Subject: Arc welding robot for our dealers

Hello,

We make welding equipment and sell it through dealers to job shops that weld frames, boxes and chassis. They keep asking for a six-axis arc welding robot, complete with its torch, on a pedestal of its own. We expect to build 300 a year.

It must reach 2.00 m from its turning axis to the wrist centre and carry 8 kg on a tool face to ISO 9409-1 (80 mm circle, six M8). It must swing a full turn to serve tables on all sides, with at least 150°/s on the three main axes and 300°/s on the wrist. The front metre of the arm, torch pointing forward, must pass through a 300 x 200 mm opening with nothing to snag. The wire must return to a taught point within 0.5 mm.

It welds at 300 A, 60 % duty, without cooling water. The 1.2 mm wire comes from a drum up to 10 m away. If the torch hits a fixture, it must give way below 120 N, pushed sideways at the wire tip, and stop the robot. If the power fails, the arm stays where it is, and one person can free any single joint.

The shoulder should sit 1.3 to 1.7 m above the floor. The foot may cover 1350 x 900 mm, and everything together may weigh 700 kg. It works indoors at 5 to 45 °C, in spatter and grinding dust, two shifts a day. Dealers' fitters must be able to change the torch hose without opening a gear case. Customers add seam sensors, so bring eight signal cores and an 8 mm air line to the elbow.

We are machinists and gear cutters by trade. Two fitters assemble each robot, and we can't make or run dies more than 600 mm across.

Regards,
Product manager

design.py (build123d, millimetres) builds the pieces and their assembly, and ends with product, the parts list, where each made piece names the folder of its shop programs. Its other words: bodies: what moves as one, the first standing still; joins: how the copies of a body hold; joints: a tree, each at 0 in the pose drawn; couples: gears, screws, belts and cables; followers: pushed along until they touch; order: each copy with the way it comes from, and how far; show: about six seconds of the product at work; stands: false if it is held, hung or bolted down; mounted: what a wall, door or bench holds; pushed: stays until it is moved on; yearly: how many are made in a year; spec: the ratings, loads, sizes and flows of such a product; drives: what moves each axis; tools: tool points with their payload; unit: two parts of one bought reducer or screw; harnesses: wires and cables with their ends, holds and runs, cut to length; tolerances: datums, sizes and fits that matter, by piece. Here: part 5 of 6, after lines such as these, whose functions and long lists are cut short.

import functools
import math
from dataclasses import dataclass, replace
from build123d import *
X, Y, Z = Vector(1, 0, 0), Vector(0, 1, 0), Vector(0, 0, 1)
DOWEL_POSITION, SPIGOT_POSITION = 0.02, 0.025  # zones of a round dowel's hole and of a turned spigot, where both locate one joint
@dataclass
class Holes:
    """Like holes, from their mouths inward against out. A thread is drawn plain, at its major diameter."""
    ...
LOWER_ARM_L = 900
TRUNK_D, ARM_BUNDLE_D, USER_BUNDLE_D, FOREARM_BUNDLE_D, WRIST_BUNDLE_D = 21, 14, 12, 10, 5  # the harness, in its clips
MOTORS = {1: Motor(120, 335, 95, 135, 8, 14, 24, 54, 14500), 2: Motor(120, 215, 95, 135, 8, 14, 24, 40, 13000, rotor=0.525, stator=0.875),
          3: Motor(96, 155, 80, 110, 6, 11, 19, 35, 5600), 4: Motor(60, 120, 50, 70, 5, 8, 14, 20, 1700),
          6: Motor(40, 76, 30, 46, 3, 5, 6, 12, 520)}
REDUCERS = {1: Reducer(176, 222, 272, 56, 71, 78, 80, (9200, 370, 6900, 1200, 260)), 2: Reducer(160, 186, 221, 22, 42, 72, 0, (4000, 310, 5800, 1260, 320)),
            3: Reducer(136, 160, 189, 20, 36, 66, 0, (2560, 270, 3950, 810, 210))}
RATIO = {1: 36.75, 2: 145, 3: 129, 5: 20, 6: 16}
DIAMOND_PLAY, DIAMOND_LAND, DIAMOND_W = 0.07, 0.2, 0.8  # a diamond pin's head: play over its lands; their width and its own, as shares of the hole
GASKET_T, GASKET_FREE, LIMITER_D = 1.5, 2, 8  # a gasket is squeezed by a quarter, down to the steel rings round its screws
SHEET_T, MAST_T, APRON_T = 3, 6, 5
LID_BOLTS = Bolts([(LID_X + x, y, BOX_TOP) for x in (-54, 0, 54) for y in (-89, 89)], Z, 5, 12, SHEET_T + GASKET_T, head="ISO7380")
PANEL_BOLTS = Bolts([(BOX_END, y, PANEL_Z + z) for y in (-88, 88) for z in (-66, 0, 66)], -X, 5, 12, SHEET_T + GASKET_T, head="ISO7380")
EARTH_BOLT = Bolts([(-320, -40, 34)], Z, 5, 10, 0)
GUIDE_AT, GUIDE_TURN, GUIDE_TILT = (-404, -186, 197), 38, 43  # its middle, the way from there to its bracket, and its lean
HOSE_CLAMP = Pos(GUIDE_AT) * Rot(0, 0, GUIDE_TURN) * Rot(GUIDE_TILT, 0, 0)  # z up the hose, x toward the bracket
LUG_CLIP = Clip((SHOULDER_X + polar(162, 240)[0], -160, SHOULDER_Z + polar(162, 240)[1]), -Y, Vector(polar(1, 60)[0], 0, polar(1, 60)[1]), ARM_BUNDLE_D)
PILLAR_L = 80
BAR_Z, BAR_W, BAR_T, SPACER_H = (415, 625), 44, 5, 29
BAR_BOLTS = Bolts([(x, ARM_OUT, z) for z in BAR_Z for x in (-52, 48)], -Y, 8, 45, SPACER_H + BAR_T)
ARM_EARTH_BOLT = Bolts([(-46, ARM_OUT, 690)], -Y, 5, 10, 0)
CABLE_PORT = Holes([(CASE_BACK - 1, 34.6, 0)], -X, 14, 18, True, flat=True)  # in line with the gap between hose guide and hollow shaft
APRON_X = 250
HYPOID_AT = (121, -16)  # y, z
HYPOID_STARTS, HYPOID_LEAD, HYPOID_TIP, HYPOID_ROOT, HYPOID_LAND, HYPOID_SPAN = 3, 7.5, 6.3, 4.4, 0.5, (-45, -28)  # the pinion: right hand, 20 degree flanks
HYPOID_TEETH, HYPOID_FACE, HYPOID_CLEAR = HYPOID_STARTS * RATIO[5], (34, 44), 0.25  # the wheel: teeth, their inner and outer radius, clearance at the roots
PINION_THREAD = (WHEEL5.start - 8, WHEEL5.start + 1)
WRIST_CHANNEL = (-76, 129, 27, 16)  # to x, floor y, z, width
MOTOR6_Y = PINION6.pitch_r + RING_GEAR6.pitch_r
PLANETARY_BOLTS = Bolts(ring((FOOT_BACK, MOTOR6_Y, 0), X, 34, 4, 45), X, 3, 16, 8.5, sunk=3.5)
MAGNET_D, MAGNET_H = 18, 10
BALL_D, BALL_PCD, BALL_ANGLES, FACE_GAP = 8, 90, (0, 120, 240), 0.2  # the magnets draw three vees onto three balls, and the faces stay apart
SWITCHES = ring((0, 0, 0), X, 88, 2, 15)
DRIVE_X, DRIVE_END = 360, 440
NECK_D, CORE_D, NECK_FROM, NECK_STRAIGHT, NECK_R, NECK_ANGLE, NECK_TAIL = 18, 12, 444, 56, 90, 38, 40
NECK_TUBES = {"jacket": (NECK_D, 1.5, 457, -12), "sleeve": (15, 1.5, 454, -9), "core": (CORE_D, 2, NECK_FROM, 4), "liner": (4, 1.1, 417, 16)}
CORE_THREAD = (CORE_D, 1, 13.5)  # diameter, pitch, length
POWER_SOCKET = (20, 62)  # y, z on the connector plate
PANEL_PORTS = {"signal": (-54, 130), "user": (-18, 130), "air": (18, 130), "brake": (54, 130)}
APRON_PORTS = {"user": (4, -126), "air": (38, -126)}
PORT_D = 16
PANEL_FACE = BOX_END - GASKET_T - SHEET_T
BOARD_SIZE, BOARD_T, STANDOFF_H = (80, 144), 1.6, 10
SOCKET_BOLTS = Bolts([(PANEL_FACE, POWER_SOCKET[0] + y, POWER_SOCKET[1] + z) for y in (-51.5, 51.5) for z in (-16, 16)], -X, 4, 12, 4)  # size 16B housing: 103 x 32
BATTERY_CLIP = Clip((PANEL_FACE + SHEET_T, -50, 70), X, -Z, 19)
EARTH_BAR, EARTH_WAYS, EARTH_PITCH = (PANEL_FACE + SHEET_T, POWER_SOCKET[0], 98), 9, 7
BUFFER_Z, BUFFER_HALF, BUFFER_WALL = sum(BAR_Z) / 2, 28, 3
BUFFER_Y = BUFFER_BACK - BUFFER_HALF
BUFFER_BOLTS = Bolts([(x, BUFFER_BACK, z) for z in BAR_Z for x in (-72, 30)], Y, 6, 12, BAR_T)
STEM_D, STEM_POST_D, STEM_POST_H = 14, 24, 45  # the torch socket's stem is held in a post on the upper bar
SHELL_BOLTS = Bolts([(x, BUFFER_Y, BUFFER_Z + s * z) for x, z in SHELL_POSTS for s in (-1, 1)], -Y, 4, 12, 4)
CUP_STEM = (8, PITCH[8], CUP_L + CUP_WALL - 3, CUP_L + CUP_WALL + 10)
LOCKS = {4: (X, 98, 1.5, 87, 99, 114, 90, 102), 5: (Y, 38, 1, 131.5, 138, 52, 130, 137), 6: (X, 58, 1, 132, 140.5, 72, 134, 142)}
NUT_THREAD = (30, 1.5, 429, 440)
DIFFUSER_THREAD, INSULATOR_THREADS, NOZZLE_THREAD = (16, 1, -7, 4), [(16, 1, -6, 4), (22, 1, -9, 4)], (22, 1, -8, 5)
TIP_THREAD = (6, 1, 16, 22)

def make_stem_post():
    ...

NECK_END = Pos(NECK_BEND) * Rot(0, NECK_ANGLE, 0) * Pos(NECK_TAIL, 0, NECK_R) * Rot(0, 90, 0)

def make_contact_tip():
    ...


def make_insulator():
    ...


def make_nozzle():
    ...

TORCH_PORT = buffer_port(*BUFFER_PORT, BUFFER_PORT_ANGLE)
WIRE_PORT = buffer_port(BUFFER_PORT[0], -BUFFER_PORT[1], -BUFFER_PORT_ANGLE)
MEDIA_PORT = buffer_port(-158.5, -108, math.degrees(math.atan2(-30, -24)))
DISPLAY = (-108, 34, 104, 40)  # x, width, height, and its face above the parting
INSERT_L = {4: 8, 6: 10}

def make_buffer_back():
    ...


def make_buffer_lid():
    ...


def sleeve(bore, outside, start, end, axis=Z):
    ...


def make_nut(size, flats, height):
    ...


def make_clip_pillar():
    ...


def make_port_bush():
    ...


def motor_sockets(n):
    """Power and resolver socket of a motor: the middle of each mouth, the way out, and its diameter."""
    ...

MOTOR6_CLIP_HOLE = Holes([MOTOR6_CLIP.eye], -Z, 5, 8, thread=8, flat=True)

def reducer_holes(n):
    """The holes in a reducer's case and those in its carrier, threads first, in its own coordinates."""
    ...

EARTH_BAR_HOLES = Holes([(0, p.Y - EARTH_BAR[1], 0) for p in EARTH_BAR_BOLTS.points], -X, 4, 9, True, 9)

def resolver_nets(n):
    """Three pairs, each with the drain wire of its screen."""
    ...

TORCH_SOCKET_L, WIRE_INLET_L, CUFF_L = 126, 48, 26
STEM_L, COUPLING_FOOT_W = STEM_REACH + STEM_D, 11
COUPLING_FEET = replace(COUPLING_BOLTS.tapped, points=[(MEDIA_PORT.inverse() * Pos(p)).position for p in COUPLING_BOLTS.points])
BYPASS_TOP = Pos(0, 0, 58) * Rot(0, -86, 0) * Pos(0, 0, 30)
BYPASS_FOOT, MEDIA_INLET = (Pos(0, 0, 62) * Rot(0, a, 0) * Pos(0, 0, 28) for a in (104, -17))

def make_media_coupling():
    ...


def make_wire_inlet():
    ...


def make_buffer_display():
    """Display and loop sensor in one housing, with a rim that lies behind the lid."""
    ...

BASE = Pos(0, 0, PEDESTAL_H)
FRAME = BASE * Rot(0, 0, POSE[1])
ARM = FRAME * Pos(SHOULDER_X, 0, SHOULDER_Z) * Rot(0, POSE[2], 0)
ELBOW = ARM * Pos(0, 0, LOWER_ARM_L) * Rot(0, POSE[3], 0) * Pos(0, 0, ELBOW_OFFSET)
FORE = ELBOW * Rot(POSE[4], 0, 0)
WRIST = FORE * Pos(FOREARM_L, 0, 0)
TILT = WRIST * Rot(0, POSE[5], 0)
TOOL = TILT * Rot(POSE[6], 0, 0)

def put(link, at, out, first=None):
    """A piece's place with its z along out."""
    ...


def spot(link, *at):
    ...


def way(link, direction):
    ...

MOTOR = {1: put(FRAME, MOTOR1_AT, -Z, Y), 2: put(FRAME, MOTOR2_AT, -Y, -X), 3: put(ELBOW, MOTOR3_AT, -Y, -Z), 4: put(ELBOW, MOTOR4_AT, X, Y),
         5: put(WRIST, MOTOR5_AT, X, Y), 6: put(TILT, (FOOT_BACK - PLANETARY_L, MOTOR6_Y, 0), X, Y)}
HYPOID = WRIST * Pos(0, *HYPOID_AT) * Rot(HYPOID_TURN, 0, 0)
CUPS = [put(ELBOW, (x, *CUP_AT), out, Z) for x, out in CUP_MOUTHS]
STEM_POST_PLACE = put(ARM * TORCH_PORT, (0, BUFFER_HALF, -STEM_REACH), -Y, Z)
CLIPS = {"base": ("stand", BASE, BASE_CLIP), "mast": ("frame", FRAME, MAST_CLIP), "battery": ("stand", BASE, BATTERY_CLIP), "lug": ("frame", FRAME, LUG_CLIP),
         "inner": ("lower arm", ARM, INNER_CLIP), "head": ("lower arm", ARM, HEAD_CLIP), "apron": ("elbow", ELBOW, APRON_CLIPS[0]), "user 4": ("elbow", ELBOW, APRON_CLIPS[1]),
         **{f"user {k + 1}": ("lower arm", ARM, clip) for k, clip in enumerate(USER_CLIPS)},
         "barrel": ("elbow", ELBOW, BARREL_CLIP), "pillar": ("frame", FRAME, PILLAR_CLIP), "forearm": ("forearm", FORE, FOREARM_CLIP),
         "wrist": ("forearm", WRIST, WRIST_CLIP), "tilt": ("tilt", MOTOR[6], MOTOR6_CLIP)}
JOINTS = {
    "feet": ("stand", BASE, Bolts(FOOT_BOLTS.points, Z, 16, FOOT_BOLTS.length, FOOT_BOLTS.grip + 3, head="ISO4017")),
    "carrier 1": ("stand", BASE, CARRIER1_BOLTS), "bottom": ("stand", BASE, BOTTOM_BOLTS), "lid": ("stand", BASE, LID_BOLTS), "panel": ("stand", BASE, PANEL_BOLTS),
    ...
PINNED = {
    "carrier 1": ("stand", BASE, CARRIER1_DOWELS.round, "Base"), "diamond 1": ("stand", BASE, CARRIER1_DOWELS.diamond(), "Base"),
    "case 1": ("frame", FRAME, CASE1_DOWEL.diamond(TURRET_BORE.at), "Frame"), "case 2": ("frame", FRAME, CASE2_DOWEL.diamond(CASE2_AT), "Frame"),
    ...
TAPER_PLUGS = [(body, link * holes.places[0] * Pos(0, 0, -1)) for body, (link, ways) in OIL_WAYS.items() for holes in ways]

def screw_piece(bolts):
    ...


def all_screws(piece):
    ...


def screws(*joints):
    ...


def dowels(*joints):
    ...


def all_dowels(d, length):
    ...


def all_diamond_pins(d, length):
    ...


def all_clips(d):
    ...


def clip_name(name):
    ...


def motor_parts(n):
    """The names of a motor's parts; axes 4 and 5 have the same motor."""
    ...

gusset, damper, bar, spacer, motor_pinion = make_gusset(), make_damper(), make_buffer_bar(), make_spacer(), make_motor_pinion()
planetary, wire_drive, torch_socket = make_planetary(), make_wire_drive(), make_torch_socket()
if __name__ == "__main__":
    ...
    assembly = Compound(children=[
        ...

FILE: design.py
        TOOL * NECK_END * make_contact_tip(),  # Contact tip-1
        TOOL * NECK_END * make_insulator(),  # Insulator-1
        TOOL * NECK_END * make_nozzle(),  # Nozzle-1
        *[put(ARM, p, -Y) * spacer for p in BAR_BOLTS.points],  # Spacer
        *[ARM * Pos(0, 0, z) * bar for z in BAR_Z],  # Buffer bar
        ARM * make_buffer_back(),  # Buffer back-1
        ARM * make_buffer_lid(),  # Buffer lid-1
        *[put(ARM, p, Y) * sleeve(6, 7, -INSERT_L[6], 0) for p in BUFFER_BOLTS.points],  # Insert M6
        *[put(ARM, p, -Y) * sleeve(4, 5, -INSERT_L[4], 0) for p in SHELL_BOLTS.points],  # Insert M4
        ARM * make_buffer_display(),  # Buffer display-1
        ARM * TORCH_PORT * torch_socket[0],  # Torch socket-1
        ARM * TORCH_PORT * torch_socket[1],  # Torch socket lock-1
        STEM_POST_PLACE * make_stem_post(),  # Stem post-1
        STEM_POST_PLACE * Pos(0, 0, STEM_POST_H - 0.05) * sleeve(0, 6, -10, 0),  # Stem screw-1
        ARM * MEDIA_PORT * make_media_coupling(),  # Media coupling-1
        ARM * WIRE_PORT * make_wire_inlet(),  # Wire inlet-1
        FRAME * LUG_CLIP.bolt.seats[0] * make_clip_pillar(),  # Clip pillar-1
        ELBOW * CABLE_PORT.places[0] * make_port_bush(),  # Port bush-1
        *all_clips(TRUNK_D),  # Clip 21
        *all_clips(BATTERY_CLIP.d),  # Clip 19
        *all_clips(ARM_BUNDLE_D),  # Clip 14
        *all_clips(USER_BUNDLE_D),  # Clip 12
        *all_clips(FOREARM_BUNDLE_D),  # Clip 10
        *all_clips(WRIST_BUNDLE_D),  # Clip 5
        *all_dowels(4, 10),  # Dowel 4x10
        *all_dowels(5, 12),  # Dowel 5x12
        *all_dowels(6, 16),  # Dowel 6x16
        *all_dowels(8, 16),  # Dowel 8x16
        *all_dowels(10, 20),  # Dowel 10x20
        *all_diamond_pins(6, 16),  # Diamond pin 6x16
        *all_diamond_pins(10, 20),  # Diamond pin 10x20
        put(BASE, BATTERY_CLIP.eye - X * SHEET_T, -X) * make_nut(5, 8, 4.7),  # Clip nut-1
        *[put(BASE, p, X) * make_nut(4, 7, 3.2) for p in SOCKET_BOLTS.lifted(-SHEET_T)],  # Socket nut
        *[put(BASE, p, bolts.out) * sleeve(5.3, LIMITER_D, 0, GASKET_T) for bolts in (LID_BOLTS, PANEL_BOLTS) for p in bolts.points],  # Limiter ring
        *all_screws("Bolt M16x55"),  # Bolt M16x55
        *all_screws("Cap screw M3x10"),  # Cap screw M3x10
        *all_screws("Cap screw M3x16"),  # Cap screw M3x16
        *all_screws("Cap screw M4x12"),  # Cap screw M4x12
        *all_screws("Cap screw M4x16"),  # Cap screw M4x16
        *all_screws("Cap screw M5x8"),  # Cap screw M5x8
        *all_screws("Cap screw M5x10"),  # Cap screw M5x10
        *all_screws("Cap screw M5x12"),  # Cap screw M5x12
        *all_screws("Cap screw M5x16"),  # Cap screw M5x16
        *all_screws("Cap screw M5x20"),  # Cap screw M5x20
        *all_screws("Cap screw M6x12"),  # Cap screw M6x12
        *all_screws("Cap screw M6x16"),  # Cap screw M6x16
        *all_screws("Cap screw M6x20"),  # Cap screw M6x20
        *all_screws("Cap screw M6x25"),  # Cap screw M6x25
        *all_screws("Cap screw M6x35"),  # Cap screw M6x35
        *all_screws("Cap screw M6x55"),  # Cap screw M6x55
        *all_screws("Cap screw M6x70"),  # Cap screw M6x70
        *all_screws("Cap screw M8x16"),  # Cap screw M8x16
        *all_screws("Cap screw M8x25"),  # Cap screw M8x25
        *all_screws("Cap screw M8x30"),  # Cap screw M8x30
        *all_screws("Cap screw M8x35"),  # Cap screw M8x35
        *all_screws("Cap screw M8x45"),  # Cap screw M8x45
        *all_screws("Cap screw M10x35"),  # Cap screw M10x35
        *all_screws("Cap screw M10x70"),  # Cap screw M10x70
        *all_screws("Cap screw M12x35"),  # Cap screw M12x35
        *all_screws("Button screw M3x6"),  # Button screw M3x6
        *all_screws("Button screw M3x8"),  # Button screw M3x8
        *all_screws("Button screw M4x8"),  # Button screw M4x8
        *all_screws("Button screw M5x10"),  # Button screw M5x10
        *all_screws("Button screw M5x12"),  # Button screw M5x12
        *all_screws("Button screw M6x12"),  # Button screw M6x12
        *all_screws("Button screw M8x10"),  # Button screw M8x10
        *all_screws("Button screw M8x16"),  # Button screw M8x16
    ])


# ---- Wiring
# The controller and the welding source stand in cabinets of their own; their cables end on the floor.
# Rail                Source                         Loads
# 400 V, 3 phases     six drives in the controller   motors 1 and 2: 7 A (21 peak); 3: 3.5 A (11); 4 and 5: 1.1 A (3.3); 6: 0.4 A (1.2)
# 24 V, 3.4 A         controller's brake contactor   six spring brakes, each through the resting contact of its own release button
# 24 V, 1 A           controller, ahead of its stops the release buttons: each takes its brake off the contactor's line and feeds it alone
# 24 V, 0.3 A         controller, by signal socket   measurement board, with RS-485 in the same cable
# 5 V and 3.3 V       regulators on the board        its chips, and six resolvers by their screened pairs
# 3.6 V, 0.15 mA      battery pack                   revolution counters, while the controller is off: all but the processor is woken for 0.3 ms in 50
# 14 to 34 V, 350 A   welding source, by hose pack   contact tip, at 60 % duty, through bypass, torch hose, wire drive and neck; it returns by the work
# 42 V 3 A, 24 V      welding source, by hose pack   wire drive, buffer display, and the two collision switches, in series in the stop chain
# The stop buttons on controller and pendant open the drives' contactors and the brake contactor.
# Earth comes in by the power socket's own earth contact, which makes first, and is shared out by the bar on the connector plate.
# Inside the arm there are no thick cables, but loose fine wires and twisted sets under 3 across, which bear the twist of axes 1, 4 and 5.

def end(on, link, at, out, by, **more):
    return {"on": on, "by": by, "at": spot(link, at), "out": way(link, out), **more}


def on_floor(x, y, z, out):
    return {"by": "open", "at": [x, y, z], "out": list(out), "pitch": 2}


def on_board(ref):
    return {"board": "Measurement board-1", "ref": ref}


def held(name):
    _, link, clip = CLIPS[name]
    return {"by": clip_name(name), "at": spot(link, clip.centre), "along": way(link, clip.along), "after": clip_name(name)}


def fork(link, at, along):
    return {"at": spot(link, at), "along": way(link, Vector(along).normalized())}


def led(link, *points):
    return [spot(link, p) for p in points]


def braided(*via):
    return {"via": list(via), "cover": "braid"}


def cable(kind, d, start, finish, **more):
    return {"kind": kind, "d": d, "from": start, "to": finish, **more}


def behind_panel(piece, port, by, depth=16, **more):
    return end(f"{piece}-1", BASE, (PANEL_FACE + depth, *PANEL_PORTS[port]), X, by, **more)


def on_earth_bar(position):
    return end("Earth bar-1", BASE, Vector(EARTH_BAR) + Vector(EARTH_BAR_HOLES.depth, position * EARTH_PITCH), X, "ferrule", row=[0, 1, 0], pitch=EARTH_PITCH)


def motor_ends(n):
    more = {4: {"exit": way(ELBOW, -Z)}, 5: {"fitted_in_place": True}, 6: {"fitted_in_place": True}}.get(n, {})
    return {f"{name} {n}": end(motor_parts(n)[0], MOTOR[n], mouth, out, by, row=way(MOTOR[n], X), keyed="numbered, and cut to length", **more)
            for name, by, (mouth, out, _) in zip(("motor", "resolver"), MOTOR_PLUGS[n], motor_sockets(4 if n == 5 else n))}


def motor_cores(n):
    """Net, colour and amps at each pin of a motor's plug."""
    _, _, amps, brake_amps = MOTOR_WIRES[n]
    return [(f"U{n}", "brown", amps), (f"V{n}", "black", amps), (f"W{n}", "grey", amps), ("PE", "green-yellow", 0), (f"BRAKE{n}", "red", brake_amps), ("0V", "blue", brake_amps)]


def loose_wires(cores, mm2, start, start_pin, finish, finish_pin):
    return [[net, f"{start}.{start_pin + k}", f"{finish}.{finish_pin + k}", f"{mm2} mm2 {colour} {ARM_WIRE}", amps] for k, (net, colour, amps) in enumerate(cores)]


def twisted_set(cores, mm2, d, start, start_pin, finish, finish_pin, kind="PTFE robot cable 600 V, twisted cores without a jacket"):
    return cable(f"{len(cores)}x{mm2} {kind}", d, start, finish, cores=[[net, str(start_pin + k), str(finish_pin + k), colour, amps] for k, (net, colour, amps) in enumerate(cores)])


def resolver_leads(n, start, finish, mm2, *leads):
    """Each lead is its first pin, its last pin, its diameter and its build."""
    cores = [(net, colour, 0.01) for net, colour in zip(resolver_nets(n), RESOLVER_CORES)]
    return [twisted_set(cores[pin - 1:last], mm2, d, start, pin, finish, pin, f"screened robot cable, {build}") for pin, last, d, build in leads]


def wrist_plugs(out, other):
    """The wrist's own harness is plugged in behind the forearm's hatch."""
    return {f"wrist {name}": {"by": by, "at": spot(FORE, 640, 122, z), "out": way(FORE, out), "row": way(FORE, Y), "body": "forearm", "mates": f"{other}.wrist {name}",
                              "fitted_in_place": True} for name, by, z in (("motor", "Micro-Fit 2x3", 17), ("resolver", "Micro-Fit 2x5", 32))}


ARM_WIRE, PAIR, QUAD = "PTFE flex 600 V", "a twisted pair with drain wire", "a star quad with two drain wires"
# The phases' mm2, the diameter of their twisted set (the thick ones lie loose), their amps, and the brake's amps
MOTOR_WIRES = {1: (1.5, None, 7, 1), 2: (1.5, None, 7, 1), 3: (0.5, 2.8, 3.5, 0.5), 4: (0.34, 2.5, 1.1, 0.3), 5: (0.34, 2.5, 1.1, 0.3), 6: (0.34, 2.5, 0.4, 0.3)}
BRAKE_PAIR, USER_QUAD = (0.34, 2.3), (0.34, 2.8)  # mm2 and diameter
MOTOR_PLUGS = {n: ("M17 7" if n <= 3 else "M12 power 6", "M12 12") for n in range(1, 6)} | {6: ("Micro-Fit 2x3", "JST GH 9")}
RESOLVER_CORES = ["red", "black", "grey", "yellow", "blue", "grey", "white", "green", "grey"]
USER_CORES = [(f"USER{k + 1}", colour, 2) for k, colour in enumerate(("white", "brown", "green", "yellow", "grey", "pink", "blue", "red"))]
WRIST_CLIPS = ("wrist", "tilt")
ARM_CLIPS = [name for name in CLIPS if name not in ("battery", *WRIST_CLIPS)]
arm_wires, arm_sets = [], []
for n, (mm2, set_d, *_) in MOTOR_WIRES.items():
    cores, (motor, resolver) = motor_cores(n), (f"{name} {n}" if n < 6 else f"wrist {name}" for name in ("motor", "resolver"))
    if set_d:
        arm_sets.append(twisted_set(cores[:3], mm2, set_d, "power", 3 * n - 2, motor, 1))
    else:
        arm_wires += loose_wires(cores[:3], mm2, "power", 3 * n - 2, motor, 1)
    arm_wires += loose_wires(cores[3:4], mm2, "bar", n, motor, 4)
    arm_sets += [twisted_set(cores[4:], *BRAKE_PAIR, "release", 2 * n - 1, motor, 5), *resolver_leads(n, f"input {n}", resolver, 0.14, (1, 3, 2.4, PAIR), (4, 9, 2.8, QUAD))]

manipulator_harness = {
    "name": "Manipulator", "after": screws("carrier 3")[0],
    "ends": {
        "power": end("Connector plate-1", BASE, (PANEL_FACE + 10, *POWER_SOCKET), X, "heavy-duty 40", drawn="Power socket-1", amps=16),
        "release": behind_panel("Brake release switch", "brake", "solder", 24,
                                pins={str(k + 1): spot(BASE, Vector(PANEL_FACE + 24, *PANEL_PORTS["brake"]) + Vector(0, k % 5 - 2, k // 5 - 1) * 2.54) for k in range(15)}),
        "bar": on_earth_bar(-0.5),
        "earth": end("Base-1", BASE, EARTH_BOLT.points[0], X, "ring M5", row=[0, 0, 1]),
        "arm earth": end("Lower arm-1", ARM, ARM_EARTH_BOLT.points[0], Z, "ring M5", row=way(ARM, -Y)),
        "user in": behind_panel("User socket", "user", "lead", row=[0, 1, 0], pitch=1.5),
        "air in": behind_panel("Air coupling", "air", "fitting"),
        "user out": end("User socket-2", ELBOW, (APRON_X - 16, *APRON_PORTS["user"]), -X, "lead", row=[0, 1, 0], pitch=1.5),
        "air out": end("Air coupling-2", ELBOW, (APRON_X - 16, *APRON_PORTS["air"]), -X, "fitting"),
        **{f"input {n}": {**on_board(f"J{n}"), "keyed": "numbered, and each lead reaches only its own header"} for n in MOTOR},
        **{name: socket for n in range(1, 6) for name, socket in motor_ends(n).items()}, **wrist_plugs(-X, "Wrist")},
    "holds": {
        **{name: held(name) for name in ARM_CLIPS},
        "port": {"by": "Port bush-1", "at": spot(ELBOW, Vector(CABLE_PORT.points[0]) + X * 8.5), "along": way(ELBOW, X), "after": "Port bush-1"},
        "panel fork": fork(BASE, (-325, 22, 60), X), "board fork": fork(BASE, (-255, 0, 88), (1, 0, -0.7)), "base fork": fork(BASE, (-170, 0, 46), X),
        "user fork": fork(ELBOW, (244, -62, -246), (-0.3, 1, -0.2)), "motor 3 fork": fork(ELBOW, (110, 22, -244), (-1, 0.4, 0)),
        "motor 4 fork": fork(ELBOW, (-48, 44, -228), (-1, 0, 0.8))},
    "runs": [
        braided("power", 80, "panel fork", 160, "base fork"), braided("release", 115, "panel fork"), ["bar", 95, "panel fork"], ["earth", 152, "base fork"], ["arm earth", 114, "head"],
        *[braided(f"input {n}", length, "board fork") for n, length in zip(MOTOR, (130, 115, 110, 110, 115, 130))], braided("board fork", 100, "base fork"),
        braided("user in", 265, *led(BASE, (-330, -30, 100), (-260, -30, 55)), "base fork"), ["air in", 260, *led(BASE, (-330, 16, 110), (-260, 2, 66)), "base fork"],
        braided("base fork", 63, "base", 735, *led(BASE, (-30, 0, 66), (0, 4, 150)), "mast"),
        *[braided("mast", length, *led(FRAME, (-30, 22, 420)), f"{name} 1") for name, length in (("motor", 235), ("resolver", 210))],
        *[braided("mast", 220, *led(FRAME, (20, 30, 410)), f"{name} 2") for name in ("motor", "resolver")],
        braided("mast", 395, *led(FRAME, (-14, -26, 396), (-40, -82, 346), (-24, -136, 272), (26, -168, 262)), "lug", 408, *led(ARM, (-16, -172, -30), (4, -172, 70)), "inner",
                560, *led(ARM, (-18, -200, 520), (-20, -236, 680)), "head"),
        braided("mast", 465, *led(FRAME, (-22, -8, 392), (-48, -56, 350), (-52, -110, 284), (-40, -180, 256), (10, -244, 250)), "pillar",
                325, *led(ARM, (-40, -262, -20)), "user 1", 357, "user 2", 248, "user 3",
                565, *led(ELBOW, (58, -300, -165), (120, -290, -92), (215, -200, -84)), "user 4", 106, "user fork"),
        braided("head", 530, *led(ELBOW, (30, -268, -150), (110, -236, -80), (200, -140, -80)), "apron", 205, *led(ELBOW, (205, -45, -228)), "motor 3 fork"),
        *[braided("user fork", length, *led(ELBOW, (180, y, -196), (178, y, -140)), f"{name} out") for (name, (y, _)), length in zip(APRON_PORTS.items(), (245, 270))],
        braided("motor 3 fork", 172, *led(ELBOW, (20, 42, -252)), "motor 4 fork", 94, "barrel", 240, *led(ELBOW, (-60, 40, -35)), "port",
                575, *led(FORE, (150, 34.5, 0), (260, 36, 0), (385, 56, 0), (480, 88, 0)), "forearm"),
        braided("motor 3 fork", 160, "motor 3"), braided("motor 3 fork", 145, "resolver 3"), braided("motor 4 fork", 220, "motor 4"), braided("motor 4 fork", 230, "resolver 4"),
        braided("forearm", 70, "motor 5"), braided("forearm", 80, "resolver 5"), braided("forearm", 80, "wrist motor"), braided("forearm", 85, "wrist resolver")],
    "wires": [*arm_wires, ["BRAKES", "power.37", "release.13", "0.75 mm2 red", 3.4], ["+24V", "power.38", "release.14", "0.75 mm2 orange", 1],
              ["0V", "power.39", "release.15", "0.75 mm2 blue", 3.4],
              ["PE", "bar.7", "arm earth.1", f"1.5 mm2 green-yellow {ARM_WIRE}"], ["PE", "bar.8", "earth.1", "2.5 mm2 green-yellow"]],
    "cables": [*arm_sets, *[twisted_set(USER_CORES[k:k + 4], *USER_QUAD, "user in", k + 1, "user out", k + 1) for k in (0, 4)],
               cable("black PU hose 8x5", 8, "air in", "air out")],
}
wrist_harness = {
    "name": "Wrist", "after": screws("ring")[0],
    "ends": {**wrist_plugs(X, "Manipulator"), **motor_ends(6)},
    "holds": {**{name: held(name) for name in WRIST_CLIPS}, "plug fork": fork(WRIST, (-230, 136, WRIST_CHANNEL[2]), X)},
    "runs": [braided("wrist motor", 65, "plug fork"), braided("wrist resolver", 65, "plug fork"),
             braided("plug fork", 175, *led(WRIST, (-125, 136, WRIST_CHANNEL[2])), "wrist", 180, *led(WRIST, (-30, 162, 14), (-6, 160, 2), (0, 135, 0), (0, 90, 0)), "tilt"),
             *[braided("tilt", length, *led(TILT, (14, 41, z / 2), (28, 54, z)), f"{name} 6") for name, z, length in (("motor", -26, 80), ("resolver", 26, 90))]],
    "wires": loose_wires(motor_cores(6), 0.2, "wrist motor", 1, "motor 6", 1),
    "cables": resolver_leads(6, "wrist resolver", "resolver 6", 0.05, *[(pin, pin + 2, 1.5, PAIR) for pin in (1, 4, 7)]),
}
earth_link = {
    "name": "Earth link", "after": screws("earth bar")[0],
    "ends": {"earth contact": end("Power socket-1", BASE, (PANEL_FACE + 10, POWER_SOCKET[0] + 37, POWER_SOCKET[1]), X, "ferrule"), "bar": on_earth_bar(4)},
    "runs": [["earth contact", 60, "bar"]],
    "wires": [["PE", "earth contact.1", "bar.1", "2.5 mm2 green-yellow"]],
}
signal_lead = {
    "name": "Signal lead", "after": "@connector panel",
    "ends": {"socket": behind_panel("Signal socket", "signal", "lead", row=[0, 1, 0], pitch=2.5), "board": on_board("J7")},
    "runs": [{"via": ["socket", 150, *led(BASE, (-360, -66, 116)), "board"], "cover": "twisted"}],
    "wires": [[net, f"socket.{k + 1}", f"board.{k + 1}", f"AWG24 {colour}", amps]
              for k, (net, colour, amps) in enumerate((("+24V", "red", 0.3), ("GND", "black", 0.3), ("BUS_A", "white", 0.02), ("BUS_B", "green", 0.02)))],
}
battery_lead = {
    "name": "Battery lead", "after": "@connector panel",
    "ends": {"cell": end("Battery pack-1", BASE, BATTERY_CLIP.centre + Z * 26, Z, "lead", row=[0, 1, 0], pitch=2), "board": on_board("J8")},
    "runs": [["cell", 130, *led(BASE, (-380, -40, 118)), "board"]],
    "wires": [["VBAT", "cell.1", "board.1", "AWG26 red", 0.01], ["GND", "cell.2", "board.2", "AWG26 black", 0.01]],
}


WELDING_AMPS = 270  # 350 A at 60 % duty heats as much


def media(start, finish, ropes=6, gas=("black PU hose 6x4", 6)):
    """What every length of the welding hose carries: the current, the gas, and the drive's cable."""
    return [*[cable("1x16 torsion robot cable", 7.5, start, finish, amps=WELDING_AMPS / ropes) for _ in range(ropes)], cable(*gas, start, finish),
            cable("10x0.34 robot cable", 7, start, finish, amps=3)]


def welding_plug(piece, on, link, at=(0, 0, 0), out=Z, **more):
    return end(f"{on}-1", link, at, out, "heavy-duty", drawn=f"{piece}-1", amps=500, **more)

torch_hose = {
    "name": "Torch hose",
    "ends": {"buffer": welding_plug("Torch socket", "Buffer back", ARM * TORCH_PORT, (0, 0, TORCH_SOCKET_L)),
             "torch": welding_plug("Wire drive body", "Torch holder", TOOL, (236, 0, 0), -X, fitted_in_place=True)},
    "runs": [{"via": ["buffer", 2200, *led(ARM, (-385, -265, 960), (-400, -140, 1020), (-246, -50, 1047)), *led(ELBOW, (0, 0, 0), (200, 0, 0), (420, 0, 0), (560, 0, 4), (740, 0, 18), (900, 0, -5)),
                      *led(TILT, (140, 0, 0)), "torch"], "cover": "conduit 28"}],
    "cables": [*media("buffer", "torch", ropes=5), cable("black PTFE hose 6x3, the wire's liner", 6, "buffer", "torch")],
}
bypass_hose = {
    "name": "Bypass hose",
    "ends": {"foot": welding_plug("Media coupling", "Buffer back", ARM * MEDIA_PORT * BYPASS_FOOT), "top": welding_plug("Torch socket", "Buffer back", ARM * TORCH_PORT * BYPASS_TOP)},
    "runs": [{"via": ["foot", 416, *led(ARM, (-282, BUFFER_Y, BUFFER_Z + 20)), "top"], "cover": "white conduit 32"}],
    "cables": media("foot", "top"),
}
# Hose pack and wire conduit come up from the floor in one corrugated conduit, and are gripped in the clamp at the base. Above it they stand out sideways
# in a free loop that takes all of axes 1 and 2, and part just under the buffer. One sleeve holds them together over the whole loop
hose_pack = {
    "name": "Hose pack",
    "ends": {"buffer": welding_plug("Media coupling", "Buffer back", ARM * MEDIA_PORT * MEDIA_INLET, fitted_in_place=True),
             "inlet": end("Wire inlet-1", ARM * WIRE_PORT, (0, 0, WIRE_INLET_L), Z, "fitting"), "source": on_floor(-330, -760, 29, (0.5, 0.85, 0))},
    "holds": {"clamp": {"by": "Clamp half-1", "at": spot(BASE, GUIDE_AT), "along": way(HOSE_CLAMP, Z)}, "fork": {"at": [-58, -355, 1600], "along": [0.2, -0.35, -0.9]}},
    "runs": [{"via": ["buffer", 231, "fork"], "cover": "conduit 40"}, ["inlet", 220, "fork"],
             {"via": ["fork", 1550, [65, -490, 1655], [210, -615, 1760], [225, -640, 1650], [65, -535, 1530], [-105, -425, 1440], [-270, -310, 1355], "clamp"], "cover": "sleeve"},
             {"via": ["clamp", 1750, [-420, -130, 1120], [-335, -95, 980], [-250, -130, 790], [-190, -200, 580], [-125, -255, 310], [-110, -360, 80], [-160, -460, 46], "source"], "cover": "conduit 40"}],
    "cables": [*media("buffer", "source", gas=("black PA hose 14x8", 14)), cable("black PA hose 14x6, the welding wire's conduit", 14, "inlet", "source")],
}
floor_cables = [{
    "name": f"{name} floor cable",
    "ends": {"robot": end(f"{name} socket-1", BASE, at, -X, by, amps=10), "controller": on_floor(-1206 - aside, 300, d / 2 + 2, (-0.4, -0.9, 0))},
    "runs": [{"via": ["robot", length, [-713, at[1], 1036], [-881, at[1], 817], [-1177, at[1], 486], [-1288, 100, 213], "controller"], "cover": "grey sleeve"}],
    "cables": [cable(kind, d, "robot", "controller")]}
    for name, at, by, kind, d, length, aside in (("Power", (PANEL_FACE - 28, *POWER_SOCKET), "heavy-duty 40", "27x1.5 screened cable 600 V", 22, 1600, 0),
                                                 ("Signal", (PANEL_FACE - 18, *PANEL_PORTS["signal"]), "M17 4", "4x0.34 screened cable", 7, 1700, 40))]
control_lead = {
    "name": "Control lead",
    "ends": {"hose": end("Torch socket-1", ARM * TORCH_PORT, (22, 0, 114), X, "lead"), "socket": end("Torch socket-1", ARM * TORCH_PORT, (27, 0, 56), X, "lead")},
    "runs": [["hose", 170, *led(ARM * TORCH_PORT, (90, 0, 88)), "socket"]],
    "cables": [cable("10x0.34 robot cable", 7, "hose", "socket", amps=3)],
}
display_lead = {
    "name": "Display lead", "after": "@buffer",
    "ends": {"coupling": end("Media coupling-1", ARM, (DISPLAY[0] - 8, BUFFER_Y, BAR_Z[0] + COUPLING_FOOT_W / 2 + 1), Z, "lead"),
             "display": end("Buffer display-1", ARM, (DISPLAY[0], BUFFER_Y, BUFFER_Z - 10), -Z, "JST PH 4")},
    "runs": [["coupling", 102, *led(ARM, (DISPLAY[0] + 18, BUFFER_Y, BUFFER_Z - 58)), "display"]],
    "cables": [cable("4x0.14 cable", 3.5, "coupling", "display", amps=0.1)],
}
# The wire's loop. Its liner is fast in the stem only: it goes on through the inlet into the wire's conduit, and slides there as the loop
# takes up slack. The sensor's reading of the loop sets the feeder's speed.
buffer_liner = {
    "name": "Buffer liner", "after": "Wire inlet-1",
    "ends": {"inlet": {"by": "open", "at": spot(ARM * WIRE_PORT, 0, 0, WIRE_INLET_L), "out": way(ARM * WIRE_PORT, -Z), "body": "lower arm"},
             "stem": end("Torch socket-1", ARM * TORCH_PORT, (0, 0, -STEM_L), -Z, "fitting")},
    "runs": [["inlet", 390, *led(ARM, (10, BUFFER_Y, BUFFER_Z - 95), (56, BUFFER_Y, BUFFER_Z + 10)), "stem"]],
    "cables": [cable("white PTFE hose 6x3, the wire's liner", 6, "inlet", "stem")],
}
collision_leads = [{
    "name": f"Collision lead {k + 1}",
    "ends": {"switch": end(f"Collision switch-{k + 1}", TOOL, p + X * 254, X, "lead", row=way(TOOL, X.cross(p).normalized()), pitch=1.5),
             "drive": end("Wire drive body-1", TOOL, p.normalized() * 28 + X * 284, p.normalized(), "spring", row=way(TOOL, X.cross(p).normalized()), pitch=2.5)},
    "runs": [["switch", 42, "drive"]],
    "wires": [[f"STOP{k + pin}", f"switch.{pin}", f"drive.{pin}", "AWG24 black PTFE", 0.05] for pin in (1, 2)]} for k, p in enumerate(SWITCHES)]
harnesses = [manipulator_harness, wrist_harness, earth_link, signal_lead, battery_lead, torch_hose, bypass_hose, hose_pack, *floor_cables,
             control_lead, display_lead, buffer_liner, *collision_leads]

CYCLE = [(1.2, False, (-15.5, 31.3, 3, -14.7, -14.4, 171)), (0.4, False, (-19.1, 38.3, -1.6, -6.3, -17.8, 147)), (0.6, True, (-7.5, 35.5, 3.4, -1.7, -18.7, 157)),
         (0.6, True, (4.8, 35.4, 3.7, 3.3, -18.5, 168)), (0.6, True, (16, 38, -0.8, 9.8, -17.1, 178)), (0.4, True, (17.6, 42.6, -8.6, -5.1, -11.7, 109)),
         (0.6, True, (19.5, 35.5, 7, 2.2, -9, 123)), (1.2, False, (-45, 10, 5, 60, -125, 0)), (1, False, (0, 0, 0, 0, 0, 0))]
show = [{"move": {f"axis {k + 1}": angle for k, angle in enumerate(angles)}, "seconds": seconds, "steady": steady} for seconds, steady, angles in CYCLE]


# ---- The product

WHITE, BLACK = "#e6e6e4 paint", "black paint"
IRON, CAST_ALU, ALU, STEEL, SHAFT_STEEL, GEAR_STEEL = "ductile iron", "aluminium A356", "aluminium 6061-T6", "mild steel S235", "alloy steel 42CrMo4", "case-hardening steel 16MnCr5"
BAR_STEEL, ALU_SHEET, BRASS, RUBBER, PLASTIC, ACETAL = "free-cutting steel 11SMnPb30", "aluminium 5052-H32", "brass C360", "rubber NBR", "PC-ABS V0", "acetal (POM)"
MADE = {
    (STEEL, WHITE): ["Floor plate", "Column", "Gusset", "Top plate", "Bottom plate", "Board lid", "Connector plate", "Harness mast", "Apron"],
    (STEEL, BLACK): ["Guide bracket", "Buffer bar"],
    (STEEL, "blackened steel"): ["Bearing retainer"],
    (IRON, WHITE): ["Base", "Frame", "Lower arm"],
    (CAST_ALU, WHITE): ["Elbow housing", "Elbow nose", "Forearm", "Wrist housing", "Tilt housing"],
    (ALU, WHITE): ["Motor plate", "Wrist ring", "Bearing cap 6", "Gear lid"],
    (SHAFT_STEEL, WHITE): ["Bearing cap 5"],
    (ALU, "aluminium"): ["Hose guide", "Clamp half", "Coupling adapter", "Magnet plate", "Torch holder", "Holder cap", "Shield ring"],
    (ALU_SHEET, WHITE): ["Foot lid", "Head lid", "Hatch cover"],
    (BAR_STEEL, "zinc steel"): ["Guide sleeve", "Clamp post"],
    (GEAR_STEEL, "blackened steel"): ["Support flange"],
    (BAR_STEEL, "blackened steel"): ["Spacer", "Stem post", "Lock ring 4", "Lock ring 5", "Lock ring 6", "Eccentric cup"],
    (SHAFT_STEEL, "ground steel"): ["Cable tube", "Hollow shaft", "Tilt shaft", "Tool flange"],
    (SHAFT_STEEL, "zinc steel"): ["Stop pin", "Stop sleeve"],
    (GEAR_STEEL, "ground steel"): ["Pinion 1", "Motor pinion", "Countershaft", "Wheel 4", "Ring gear 4", "Wheel 5", "Pinion 6", "Ring gear 6"],
    (RUBBER, "black rubber"): ["Lid gasket", "Panel gasket", "Harness grommet", "Bellows"],
    (RUBBER, "dark grey rubber"): ["Foot oval", "Head oval", "Arm pad"],
    (PLASTIC, "#e6e6e4 plastic"): ["Side cover", "Tilt cover"],
    (PLASTIC, "#c8161d plastic"): ["Buffer back", "Buffer lid"],
    (BRASS, "brass"): ["Diffuser"],
    (BRASS, "black nickel"): ["Nozzle"],
    ("copper", "copper"): ["Contact tip"],
    (ACETAL, "#e6e6e4 plastic"): ["Hose bush"],
}


def thread(male, d, pitch, axis, start, end, at=(0, 0, 0)):
    return {"male": male, "d": d, "pitch": pitch, "from": list(Vector(at) + axis * start), "to": list(Vector(at) + axis * end)}


def hole_threads(holes, shift=(0, 0, 0)):
    return [thread(False, holes.d, holes.pitch, holes.out, 0, -holes.thread, Vector(p) + Vector(shift)) for p in holes.points]


def bought(name, finish, grams, material="steel", **more):
    return {"bought": name, "finish": finish, "material": material, "grams": round(grams, 1), **more}


def close_holes(holes, face, spigot, turned_spigot=False):
    """Dowel holes that are held to a close position from their joint face and its spigot."""
    bores = [{"at": [round(v, 3) for v in p - holes.out * holes.d / 2], "size": "H7", "position": DOWEL_POSITION} for p in holes.points]
    return {"datums": [list(face), list(spigot)], "features": bores + [{"at": list(spigot), "position": SPIGOT_POSITION}] * turned_spigot}


def copies(piece, last, first=1):
    return [f"{piece}-{k}" for k in range(first, last + 1)]


def ones(*names):
    return [f"{name}-1" for name in names]


pieces = {name: {"folder": name.lower().replace(" ", "_"), "material": material, "finish": finish} for (material, finish), names in MADE.items() for name in names}
pieces["Measurement board"] = {"folder": "measurement_board", "material": "FR4", "finish": "green"}
for n, shaft in ((4, "Hollow shaft"), (5, "Tilt shaft"), (6, "Tool flange")):
    axis, d, pitch, *spans = LOCKS[n]
    pieces[shaft]["threads"] = [thread(True, d, pitch, axis, *spans[:2])]
    pieces[f"Lock ring {n}"]["threads"] = [thread(False, d, pitch, axis, *spans[3:])]
pieces["Contact tip"]["threads"] = [thread(True, *TIP_THREAD[:2], Z, *TIP_THREAD[2:])]
pieces["Diffuser"]["threads"] = [thread(False, 6, 1, Z, 14, 24), thread(True, *DIFFUSER_THREAD[:2], Z, *DIFFUSER_THREAD[2:]), thread(False, *CORE_THREAD[:2], Z, -8, CORE_THREAD[2] - 8)]
pieces["Eccentric cup"]["threads"] = [thread(True, *CUP_STEM[:2], Z, *CUP_STEM[2:])]
pieces["Nozzle"]["threads"] = [thread(False, *NOZZLE_THREAD[:2], Z, *NOZZLE_THREAD[2:])]

MOTOR_NAMES = {1: "AC servo motor 400 V 2.5 kW 8 N m with resolver and 24 V brake", 2: "AC servo motor 400 V 3 kW 10 N m with resolver and 24 V brake",
               3: "AC servo motor 400 V 1.5 kW 4.8 N m with resolver and 24 V brake", 4: "AC servo motor 400 V 400 W 1.27 N m with resolver and 24 V brake",
               6: "AC servo motor 400 V 100 W 0.32 N m with resolver, 24 V brake and planetary gearbox 16 to 1, 3 arcmin"}
REDUCER_NAMES = {1: "hollow cycloidal reducer size 100C, 36.75 to 1, 980 N m, with main bearings, lip seal, O-rings and centre gear",
                 2: "cycloidal reducer size 125N, 145 to 1, 1225 N m, with main bearings, lip seal, O-rings and input gear",
                 3: "cycloidal reducer size 80N, 129 to 1, 784 N m, with main bearings, lip seal, O-rings and input gear"}
MOTOR_PARTS = {"housing": (WHITE, 0.25, "aluminium"), "stator": ("copper", 0.42, "steel"), "brake": ("blackened steel", 0.12, "steel"),
               "resolver": ("brass", 0.02, "steel"), "rotor": ("ground steel", 0.19, "steel")}
REDUCER_PARTS = {"case": (1, "blackened steel"), "main bearing": (2, "ground steel"), "carrier": (1, "steel"), "disc": (2, "blackened steel"), "crankshaft": (3, "ground steel")}
for n, name in MOTOR_NAMES.items():
    pieces |= {f"Motor {n} {part}": bought(name, finish, share * MOTORS[n].grams, material) for part, (finish, share, material) in MOTOR_PARTS.items()}
for n, name in REDUCER_NAMES.items():
    pieces |= {f"Reducer {n} {part}": bought(name, finish, grams) for (part, (_, finish)), grams in zip(REDUCER_PARTS.items(), REDUCERS[n].grams)}
    pieces[f"Reducer {n} carrier"]["threads"] = hole_threads(reducer_holes(n)[1][0])
pieces["Reducer 1 case"]["finish"] = WHITE
pieces["Motor 6 housing"]["threads"] = hole_threads(MOTOR6_CLIP_HOLE)
for name, title, grams in (("Axis 4", "thin angular contact bearing 71820, 100 x 125 x 13", 310), ("Axis 5", "crossed roller bearing 50 x 80 x 13, split outer ring, 20.9 kN", 270),
                           ("Axis 6", "crossed roller bearing 60 x 90 x 13, split outer ring, 24.3 kN", 300), ("Centre", "thin ball bearing 61821, 105 x 130 x 13", 330),
                           ("Hypoid", "angular contact bearing 7201 B, 12 x 32 x 10, 40 degrees, for pairing back to back", 36)):
    pieces |= {f"{name} bearing {side} ring": bought(title, "ground steel", share * grams, "bearing steel") for side, share in (("outer", 0.57), ("inner", 0.43))}
for d, outside, width in ((30, 40, 7), (55, 68, 8), (60, 70, 7), (70, 85, 8), (80, 100, 10), (95, 115, 12), (110, 130, 12)):
    pieces[f"Lip seal {d}"] = bought(f"rotary shaft seal {d} x {outside} x {width}, type A, nbr", "black rubber", (outside ** 2 - d ** 2) * width / 580, "rubber")
pieces |= {screw_piece(bolts): {"bought": bolts.name} for _, _, bolts in JOINTS.values()}
pieces |= {f"Clip {clip.d}": bought(f"cushioned steel cable clip, P form, for {clip.d} mm, M5", "zinc steel", 0.6 * clip.d) for _, _, clip in CLIPS.values()}
PANEL_THREAD = [thread(True, PORT_D, 1.5, Z, 0, -12)]
HYPOID_SET = (f"lapped hypoid gear set {RATIO[5]} to 1, case hardened: right-hand pinion of {HYPOID_STARTS} starts and {HYPOID_LEAD} lead, "
              f"wheel of {HYPOID_TEETH} teeth and 90 across, offset {-HYPOID_AT[1]}, 20 degree flanks")
WIRE_DRIVE, TORCH_SOCKET = "push-pull torch wire drive 500 A with 42 V servo motor", "torch hose central connector 500 A with insulated stem"
TORCH_NECK = f"gas-cooled robot torch neck {NECK_ANGLE} degrees, 350 A at 60 % duty, with union nut"
pieces |= {
    "Floor anchor": bought("concrete anchor bolt M20, drawn down to the floor", "zinc steel", 130, hosted=True),
    "Foot washer": {"bought": "ISO7089 M16"},
    "Standoff": bought("brass board pillar M3, 10 long, tapped through", "brass", 1.7, "brass", threads=[thread(False, 3, 0.5, Z, 0, STANDOFF_H)]),
    "Battery pack": bought("primary lithium battery pack 3.6 V 3.6 Ah with fuse and lead", "blue plastic", 26, "plastic"),
    "Power socket": bought("heavy-duty panel connector 16B with flange gasket, 40 contacts and earth, 500 V 16 A", "grey paint", 190, "aluminium"),
    "Signal socket": bought("M17 panel socket, 4 contacts, screened", "nickel", 30, "brass", threads=PANEL_THREAD),
    "Brake release switch": bought("panel unit of six push buttons with change-over contacts, each 24 V 2 A, IP67, with a common return and solder tags", "black plastic", 40, "plastic", threads=PANEL_THREAD),
    "Earth bar": bought(f"brass earth terminal bar, {EARTH_WAYS} screw clamps", "brass", 52, "brass", threads=hole_threads(EARTH_BAR_HOLES)),
    "User socket": bought("M12 flush panel socket, 8 contacts", "nickel", 20, "brass", threads=PANEL_THREAD),
    "Air coupling": bought("bulkhead push-in coupling for 8 mm hose", "nickel", 22, "brass", threads=PANEL_THREAD),
    "Panel nut": bought("brass lock nut M16 x 1.5", "nickel", 3, "brass", threads=[thread(False, PORT_D, 1.5, Z, 0, 3)]),
    "Reducer 1 centre gear": bought(REDUCER_NAMES[1], "ground steel", 4200),
    "Reducer 2 input gear": bought(REDUCER_NAMES[2], "ground steel", 280),
    "Reducer 3 input gear": bought(REDUCER_NAMES[3], "ground steel", 380),
    **{f"O-ring {d}": {"bought": f"ORING {d}x{cord}"} for d, cord in ((88, 3.5), (73, 3.5), (46, 2), (75, 2.5))},
    "Limiter ring": bought("steel spacer washer 5.3 x 8 x 1.5", "zinc steel", 0.3),
    "Damper": bought("polyurethane stop buffer 25 x 15 with stud M6", "black rubber", 14, "rubber", threads=[thread(True, 6, 1, Z, 0, -12)]),
    "Oil plug": bought("screw plug DIN908 M10x1, steel, hexagon socket 5, with captive sealing ring", "zinc steel", 7.3, STEEL, threads=[thread(True, 10, 1, Z, -1.5, -8)]),
    "Taper plug": bought("taper screw plug DIN906 M10x1, steel, hexagon socket 5", "blackened steel", 3.8, STEEL, threads=[thread(True, 10, 1, Z, 0, -8)]),
    **{f"Dowel {size}": {"bought": f"ISO2338 {size}"} for size in ("4x10", "5x12", "6x16", "6x24", "8x16", "10x20")},
    **{f"Diamond pin {d}x{length}": bought(f"diamond locating pin of hardened steel, {length} long: shank {d} r6, head {d - DIAMOND_PLAY:g}", "ground steel", d ** 2 * length / 200)
       for d, length in ((6, 16), (6, 24), (10, 20))},
    **{f"Bearing 6001 {side} ring": {"bought": "BEARING 6001"} for side in ("outer", "inner")},
    "Needle bearing cup": bought("drawn cup needle bearing HK1612, 16 x 22 x 12", "bright steel", 6.6, "case-hardened sheet steel"),
    "Needle bearing needles": bought("drawn cup needle bearing HK1612, 16 x 22 x 12", "bright steel", 5.4, "bearing steel 100Cr6 needles in a steel cage"),
    **{name: {"bought": f"ISO4026 {size}"} for name, size in (("Set screw", "M4x4"), ("Jack screw", "M3x6"), ("Stem screw", "M6x10"))},
    "Guide screw": bought("set screw with dog point DIN915 M8 x 12, steel, hexagon socket 4", "blackened steel", 3, STEEL, threads=[thread(True, 8, 1.25, Z, 10, 0)]),
    "Key 5": bought("parallel key DIN6885 A 5 x 5 x 12, steel C45", "steel", 2.1),
    "Key 4": bought("parallel key DIN6885 A 4 x 4 x 14, steel C45", "steel", 1.6),
    **{f"Key 6x{length}": bought(f"parallel key DIN6885 A 6 x 6 x {length}, steel C45", "steel", 0.26 * length) for length in (16, 18)},
    "Hypoid pinion": bought(HYPOID_SET, "ground steel", 78, threads=[thread(True, 10, 1.5, X, *PINION_THREAD)]),
    "Hypoid wheel": bought(HYPOID_SET, "ground steel", 400),
    "Shim ring": bought("shim washer 12 x 17 x 1", "steel", 0.9),  # the shims under pinion and wheel are picked to set the hypoid's mesh
    "Wheel shim": bought("shim washer 50 x 57 x 1", "steel", 4.6),
    "Pinion nut": bought("thin all-metal lock nut M10", "zinc steel", 6, threads=[thread(False, 10, 1.5, Z, 0, 5)]),
    "Clip pillar": bought("steel pillar M5, 80 long, 10 across flats, stud and tapped end", "zinc steel", 52, threads=[thread(True, 5, 0.8, Z, 0, -10), thread(False, 5, 0.8, Z, PILLAR_L, PILLAR_L - 12)]),
    "Port bush": bought(f"split clamping bush for a {FOREARM_BUNDLE_D} mm bundle in a {CABLE_PORT.d} mm hole", "black plastic", 1.5, "plastic"),
    "Clip nut": {"bought": "ISO4032 M5"},
    "Cup nut": {"bought": "ISO4032 M8"},
    "Socket nut": {"bought": "ISO4032 M4"},
    "Gearhead case": bought(MOTOR_NAMES[6], "blackened steel", 130, threads=hole_threads(Holes(PLANETARY_BOLTS.points, X, 3, 9, thread=9), (0, -MOTOR6_Y, 0))),
    "Gearhead output": bought(MOTOR_NAMES[6], "ground steel", 90),
    "Magnet": {"bought": f"MAGNET {MAGNET_D}x{MAGNET_H}"},
    "Locating ball": {"bought": f"BALL {BALL_D}"},
    "Collision switch": bought("plunger switch 4 mm with two leads, closed while pressed, 24 V", "stainless steel", 2),  # slid up to 0.3 past its click, then bonded
    "Torch neck": bought(TORCH_NECK, "stainless steel", 80, "stainless steel"),
    "Neck sleeve": bought(TORCH_NECK, "white", 9, "glass fabric"),
    "Neck core": bought(TORCH_NECK, "copper", 91, "copper", threads=[thread(True, *CORE_THREAD[:2], Plane(NECK_END).z_dir, -9, NECK_TUBES["core"][3], NECK_END.position)]),
    "Neck spigot": bought(TORCH_NECK, "brass", 60, "brass"),
    "Hand nut": bought(TORCH_NECK, "black plastic", 30, "phenolic", threads=[thread(False, *NUT_THREAD[:2], X, *NUT_THREAD[2:])]),
    "Insulator": bought("nozzle insulator of glass-bonded mica, 400 C, M16 x 1 and M22 x 1", "dark grey", 11, "glass-mica ceramic",
                        threads=[thread(male, *sizes[:2], Z, *sizes[2:]) for male, sizes in zip((False, True), INSULATOR_THREADS)]),
    "Neck liner": bought("coiled spring steel wire liner 4 x 1.8", "steel", 9, "spring steel", flexible=True),
    "Wire drive body": bought(WIRE_DRIVE, "black plastic", 750, "plastic and brass", threads=[thread(True, *NUT_THREAD[:2], X, 428, DRIVE_END)]),
    "Wire drive lid": bought(WIRE_DRIVE, "aluminium", 60, "aluminium"),
    "Wire drive motor": bought(WIRE_DRIVE, "aluminium", 480),
    "Wire drive cap": bought(WIRE_DRIVE, "#9c1c2a plastic", 40, "plastic"),
    **{f"Insert M{size}": {"bought": f"INSERT M{size}x{length}"} for size, length in INSERT_L.items()},
    "Buffer display": bought("optical distance sensor for the wire loop, with display, 24 V", "dark grey plastic", 80, "plastic"),
    "Torch socket": bought(TORCH_SOCKET, "#1d2a22 plastic", 620, "plastic and brass"),
    "Torch socket lock": bought(TORCH_SOCKET, "#9c1c2a plastic", 35, "plastic"),
    "Media coupling": bought("hose pack elbow coupling for current, gas and signals, 500 A, on an insulated steel foot", "light grey plastic", 480, "plastic and brass",
                             threads=hole_threads(COUPLING_FEET)),
    "Wire inlet": bought("quick coupling for a wire conduit, with guide tube for a sliding 6 mm liner", "nickel", 150, "brass"),
}


def reducer_parts(n, *parts):
    return [name for part in parts or REDUCER_PARTS for name in copies(f"Reducer {n} {part}", REDUCER_PARTS[part][0])]


CASE_SIDE, CARRIER_SIDE = ("case", "main bearing"), ("carrier", "disc", "crankshaft")
WRIST_PINS = ones("Dowel 6x24", "Diamond pin 6x24")
bodies = {
    "stand": ones("Floor plate", "Base"),
    "frame": [*ones("Frame", "Lip seal 80", "Centre bearing outer ring", "Harness mast", "Harness grommet", "Clip pillar"), *reducer_parts(1, *CASE_SIDE), *reducer_parts(2, *CASE_SIDE),
              *motor_parts(1)[:4], *motor_parts(2)[:4], *copies("O-ring 88", 2), *copies("Damper", 2), *copies("Oil plug", 2)],
    "lower arm": [*ones("Lower arm", "Foot lid", "Head lid", "Foot oval", "Head oval", "Arm pad", "Buffer back", "Buffer lid", "Buffer display", "Torch socket", "Torch socket lock",
                        "Media coupling", "Wire inlet", "Stem post", "Stem screw"), *reducer_parts(2, *CARRIER_SIDE), *reducer_parts(3, *CARRIER_SIDE),
                  *copies("Damper", 4, 3), *copies("Spacer", 4), *copies("Buffer bar", 2), *copies("Insert M6", 4), *copies("Insert M4", 6)],
    "elbow": [*ones("Elbow housing", "Elbow nose", "Stop sleeve", "Apron", "Hose guide", "Lip seal 95", "Lip seal 110", "Port bush"), *reducer_parts(3, *CASE_SIDE), *motor_parts(3)[:4],
              *motor_parts(4)[:4], *copies("Eccentric cup", 2), *copies("Cup nut", 2), *copies("Hose bush", 2), "Guide screw-1",
              *copies("Axis 4 bearing outer ring", 2), *copies("Bearing 6001 outer ring", 2), *copies("Oil plug", 4, 3),
              *copies("Panel nut", 6, 5), "User socket-2", "Air coupling-2", *ones("O-ring 73", "O-ring 46")],
    "forearm": [*ones("Forearm", "Hollow shaft", "Ring gear 4", "Lock ring 4", "Key 6x18", "Hatch cover", "Motor plate", "Wrist housing", "Bearing retainer", "Axis 5 bearing outer ring",
                      "Bearing cap 5", "Lip seal 60", "Gear lid", "Lip seal 30", "Side cover"), *motor_parts(5)[:4], *copies("Axis 4 bearing inner ring", 2),
                *copies("Hypoid bearing outer ring", 2), "Needle bearing cup-1", *WRIST_PINS, "Oil plug-5", "O-ring 46-2", *copies("Jack screw", 2)],
    "tilt": [*ones("Tilt housing", "Tilt shaft", "Hypoid wheel", "Lock ring 5", "Axis 5 bearing inner ring", "Tilt cover", "Gearhead case", "Lip seal 55", "Wrist ring",
                   "Axis 6 bearing outer ring", "Bearing cap 6", "Lip seal 70", "Wheel shim", "Key 6x16"), *motor_parts(6)[:4], *copies("Jack screw", 4, 3)],
    "flange": [*ones("Tool flange", "Ring gear 6", "Lock ring 6", "Axis 6 bearing inner ring", "Coupling adapter", "Magnet plate", "Support flange", "Torch holder",
                     "Holder cap", "Shield ring", "Bellows", "Wire drive body", "Wire drive lid", "Wire drive motor", "Wire drive cap", "Neck spigot", "Hand nut", "Torch neck",
                     "Neck sleeve", "Neck core", "Neck liner", "Diffuser", "Contact tip", "Insulator", "Nozzle"), *copies("Magnet", 9), *copies("Locating ball", 3),
               *copies("Collision switch", 2), "Key 4-1", *copies("Jack screw", 6, 5)],
    "stop pin": ["Stop pin-1"],
    "centre gear": ones("Reducer 1 centre gear", "Centre bearing inner ring"),
    "countershaft": [*ones("Countershaft", "Wheel 4", "Key 5"), *copies("Bearing 6001 inner ring", 2)],
    "hypoid pinion": [*ones("Hypoid pinion", "Wheel 5", "Pinion nut", "Needle bearing needles"), *copies("Shim ring", 2), *copies("Hypoid bearing inner ring", 2), "Key 4-2"],
    "gearhead": ones("Gearhead output", "Pinion 6"),
    **{f"rotor {n}": [motor_parts(n)[4], *more] for n, more in ((1, ["Pinion 1-1"]), (2, ["Reducer 2 input gear-1"]), (3, ["Reducer 3 input gear-1"]),
                                                                (4, ["Motor pinion-1", "Set screw-1"]), (5, ["Motor pinion-2", "Set screw-2"]), (6, []))},
}
for joint, (body, _, _) in JOINTS.items():
    bodies[body] += screws(joint)
for name, (body, _, _) in CLIPS.items():
    bodies[body].append(clip_name(name))
for joint, (body, *_) in PINNED.items():
    bodies[body] += dowels(joint)
for k, (body, _) in enumerate(TAPER_PLUGS):
    bodies[body].append(f"Taper plug-{k + 1}")


def hinge(name, on, moves, link, at, axis, **more):
    return {"name": name, "type": "hinge", "on": on, "moves": moves, "at": spot(link, at), "axis": way(link, axis), **more}


CHAIN = ["stand", "frame", "lower arm", "elbow", "forearm", "tilt", "flange"]
AXES = {1: (BASE, (0, 0, 150), Z), 2: (ARM, (0, -75, 0), Y), 3: (ARM, (0, -85, LOWER_ARM_L), Y), 4: (ELBOW, (166, 0, 0), X), 5: (WRIST, (0, 106, 0), Y), 6: (TILT, (167, 0, 0), X)}
MOTOR_ON = {1: "frame", 2: "frame", 3: "elbow", 4: "elbow", 5: "forearm", 6: "tilt"}
RATINGS = {1: (950, 2400, 175), 2: (1200, 3000, 175), 3: (490, 1400, 175), 4: (60, 170, 360), 5: (52, 150, 360), 6: (13, 38, 500)}  # rated and peak N m, degrees a second


def fit(names, link, direction, travel=60, **more):
    names = [names] if isinstance(names, str) else names
    return {"put": [name if name[0] == "@" or name.rpartition("-")[2].isdigit() else f"{name}-1" for name in names], "from": way(link, direction), "travel": travel, **more}


def first(name):
    return {"put": [f"{name}-1"]}


def drive_in(joint, travel=0):
    _, link, bolts = JOINTS[joint]
    return fit(screws(joint), link, bolts.out, travel or bolts.length + bolts.sunk + 5)


def bolt_on(names, joint, travel=80, against=False):
    """A piece comes from where its screws come, or from the other side, and is screwed down."""
    _, link, bolts = JOINTS[joint]
    return [fit(names, link, -bolts.out if against else bolts.out, travel), drive_in(joint)]


def set_dowels(*joints):
    return [fit(dowels(joint), PINNED[joint][1], PINNED[joint][2].out) for joint in joints]


def close_oil_ways(body):
    return [fit(f"Taper plug-{k + 1}", place, Z, 30) for k, (on, place) in enumerate(TAPER_PLUGS) if on == body]


def eccentric(k):
    return [fit(f"Eccentric cup-{k}", CUPS[k - 1], -Z, 100), fit(f"Cup nut-{k}", CUPS[k - 1], Z, 30)]


def clip_on(*names):
    return [step for name in names for step in bolt_on(clip_name(name), f"{name} clip", 100 if name in ("base", "forearm") else 25)]


def bearing(name, k=1):
    return [f"{name} outer ring-{k}", f"{name} inner ring-{k}"]


def group(name, *steps):
    return {"group": name, "steps": list(steps)}


axis_6_head = group(
    "axis 6 head", first("Wrist ring"), fit(bearing("Axis 6 bearing"), TILT, X), *bolt_on("Bearing cap 6", "cap 6"), fit("Lip seal 70", TILT, X),
    group("tool flange", first("Tool flange"), *set_dowels("tool")), fit("@tool flange", TILT, X, 100),
    {"put": ["Key 4-1"], "path": [way(TOOL, Y * 4), way(TOOL, -X * 60)]}, fit("Ring gear 6", TILT, -X), fit("Lock ring 6", TILT, -X), fit(copies("Jack screw", 6, 5), TILT, -X),
    *close_oil_ways("tilt"))
tilt_unit = group(
    "tilt unit", first("Tilt housing"), fit("Lip seal 55", TILT, X), *set_dowels("ring"))
hypoid_shaft = group(
    "hypoid shaft", first("Hypoid pinion"), fit("Shim ring-1", WRIST, -X), *[fit(bearing("Hypoid bearing", k), WRIST, -X) for k in (1, 2)], fit("Shim ring-2", WRIST, -X),
    fit("Key 4-2", HYPOID, Y, 20))
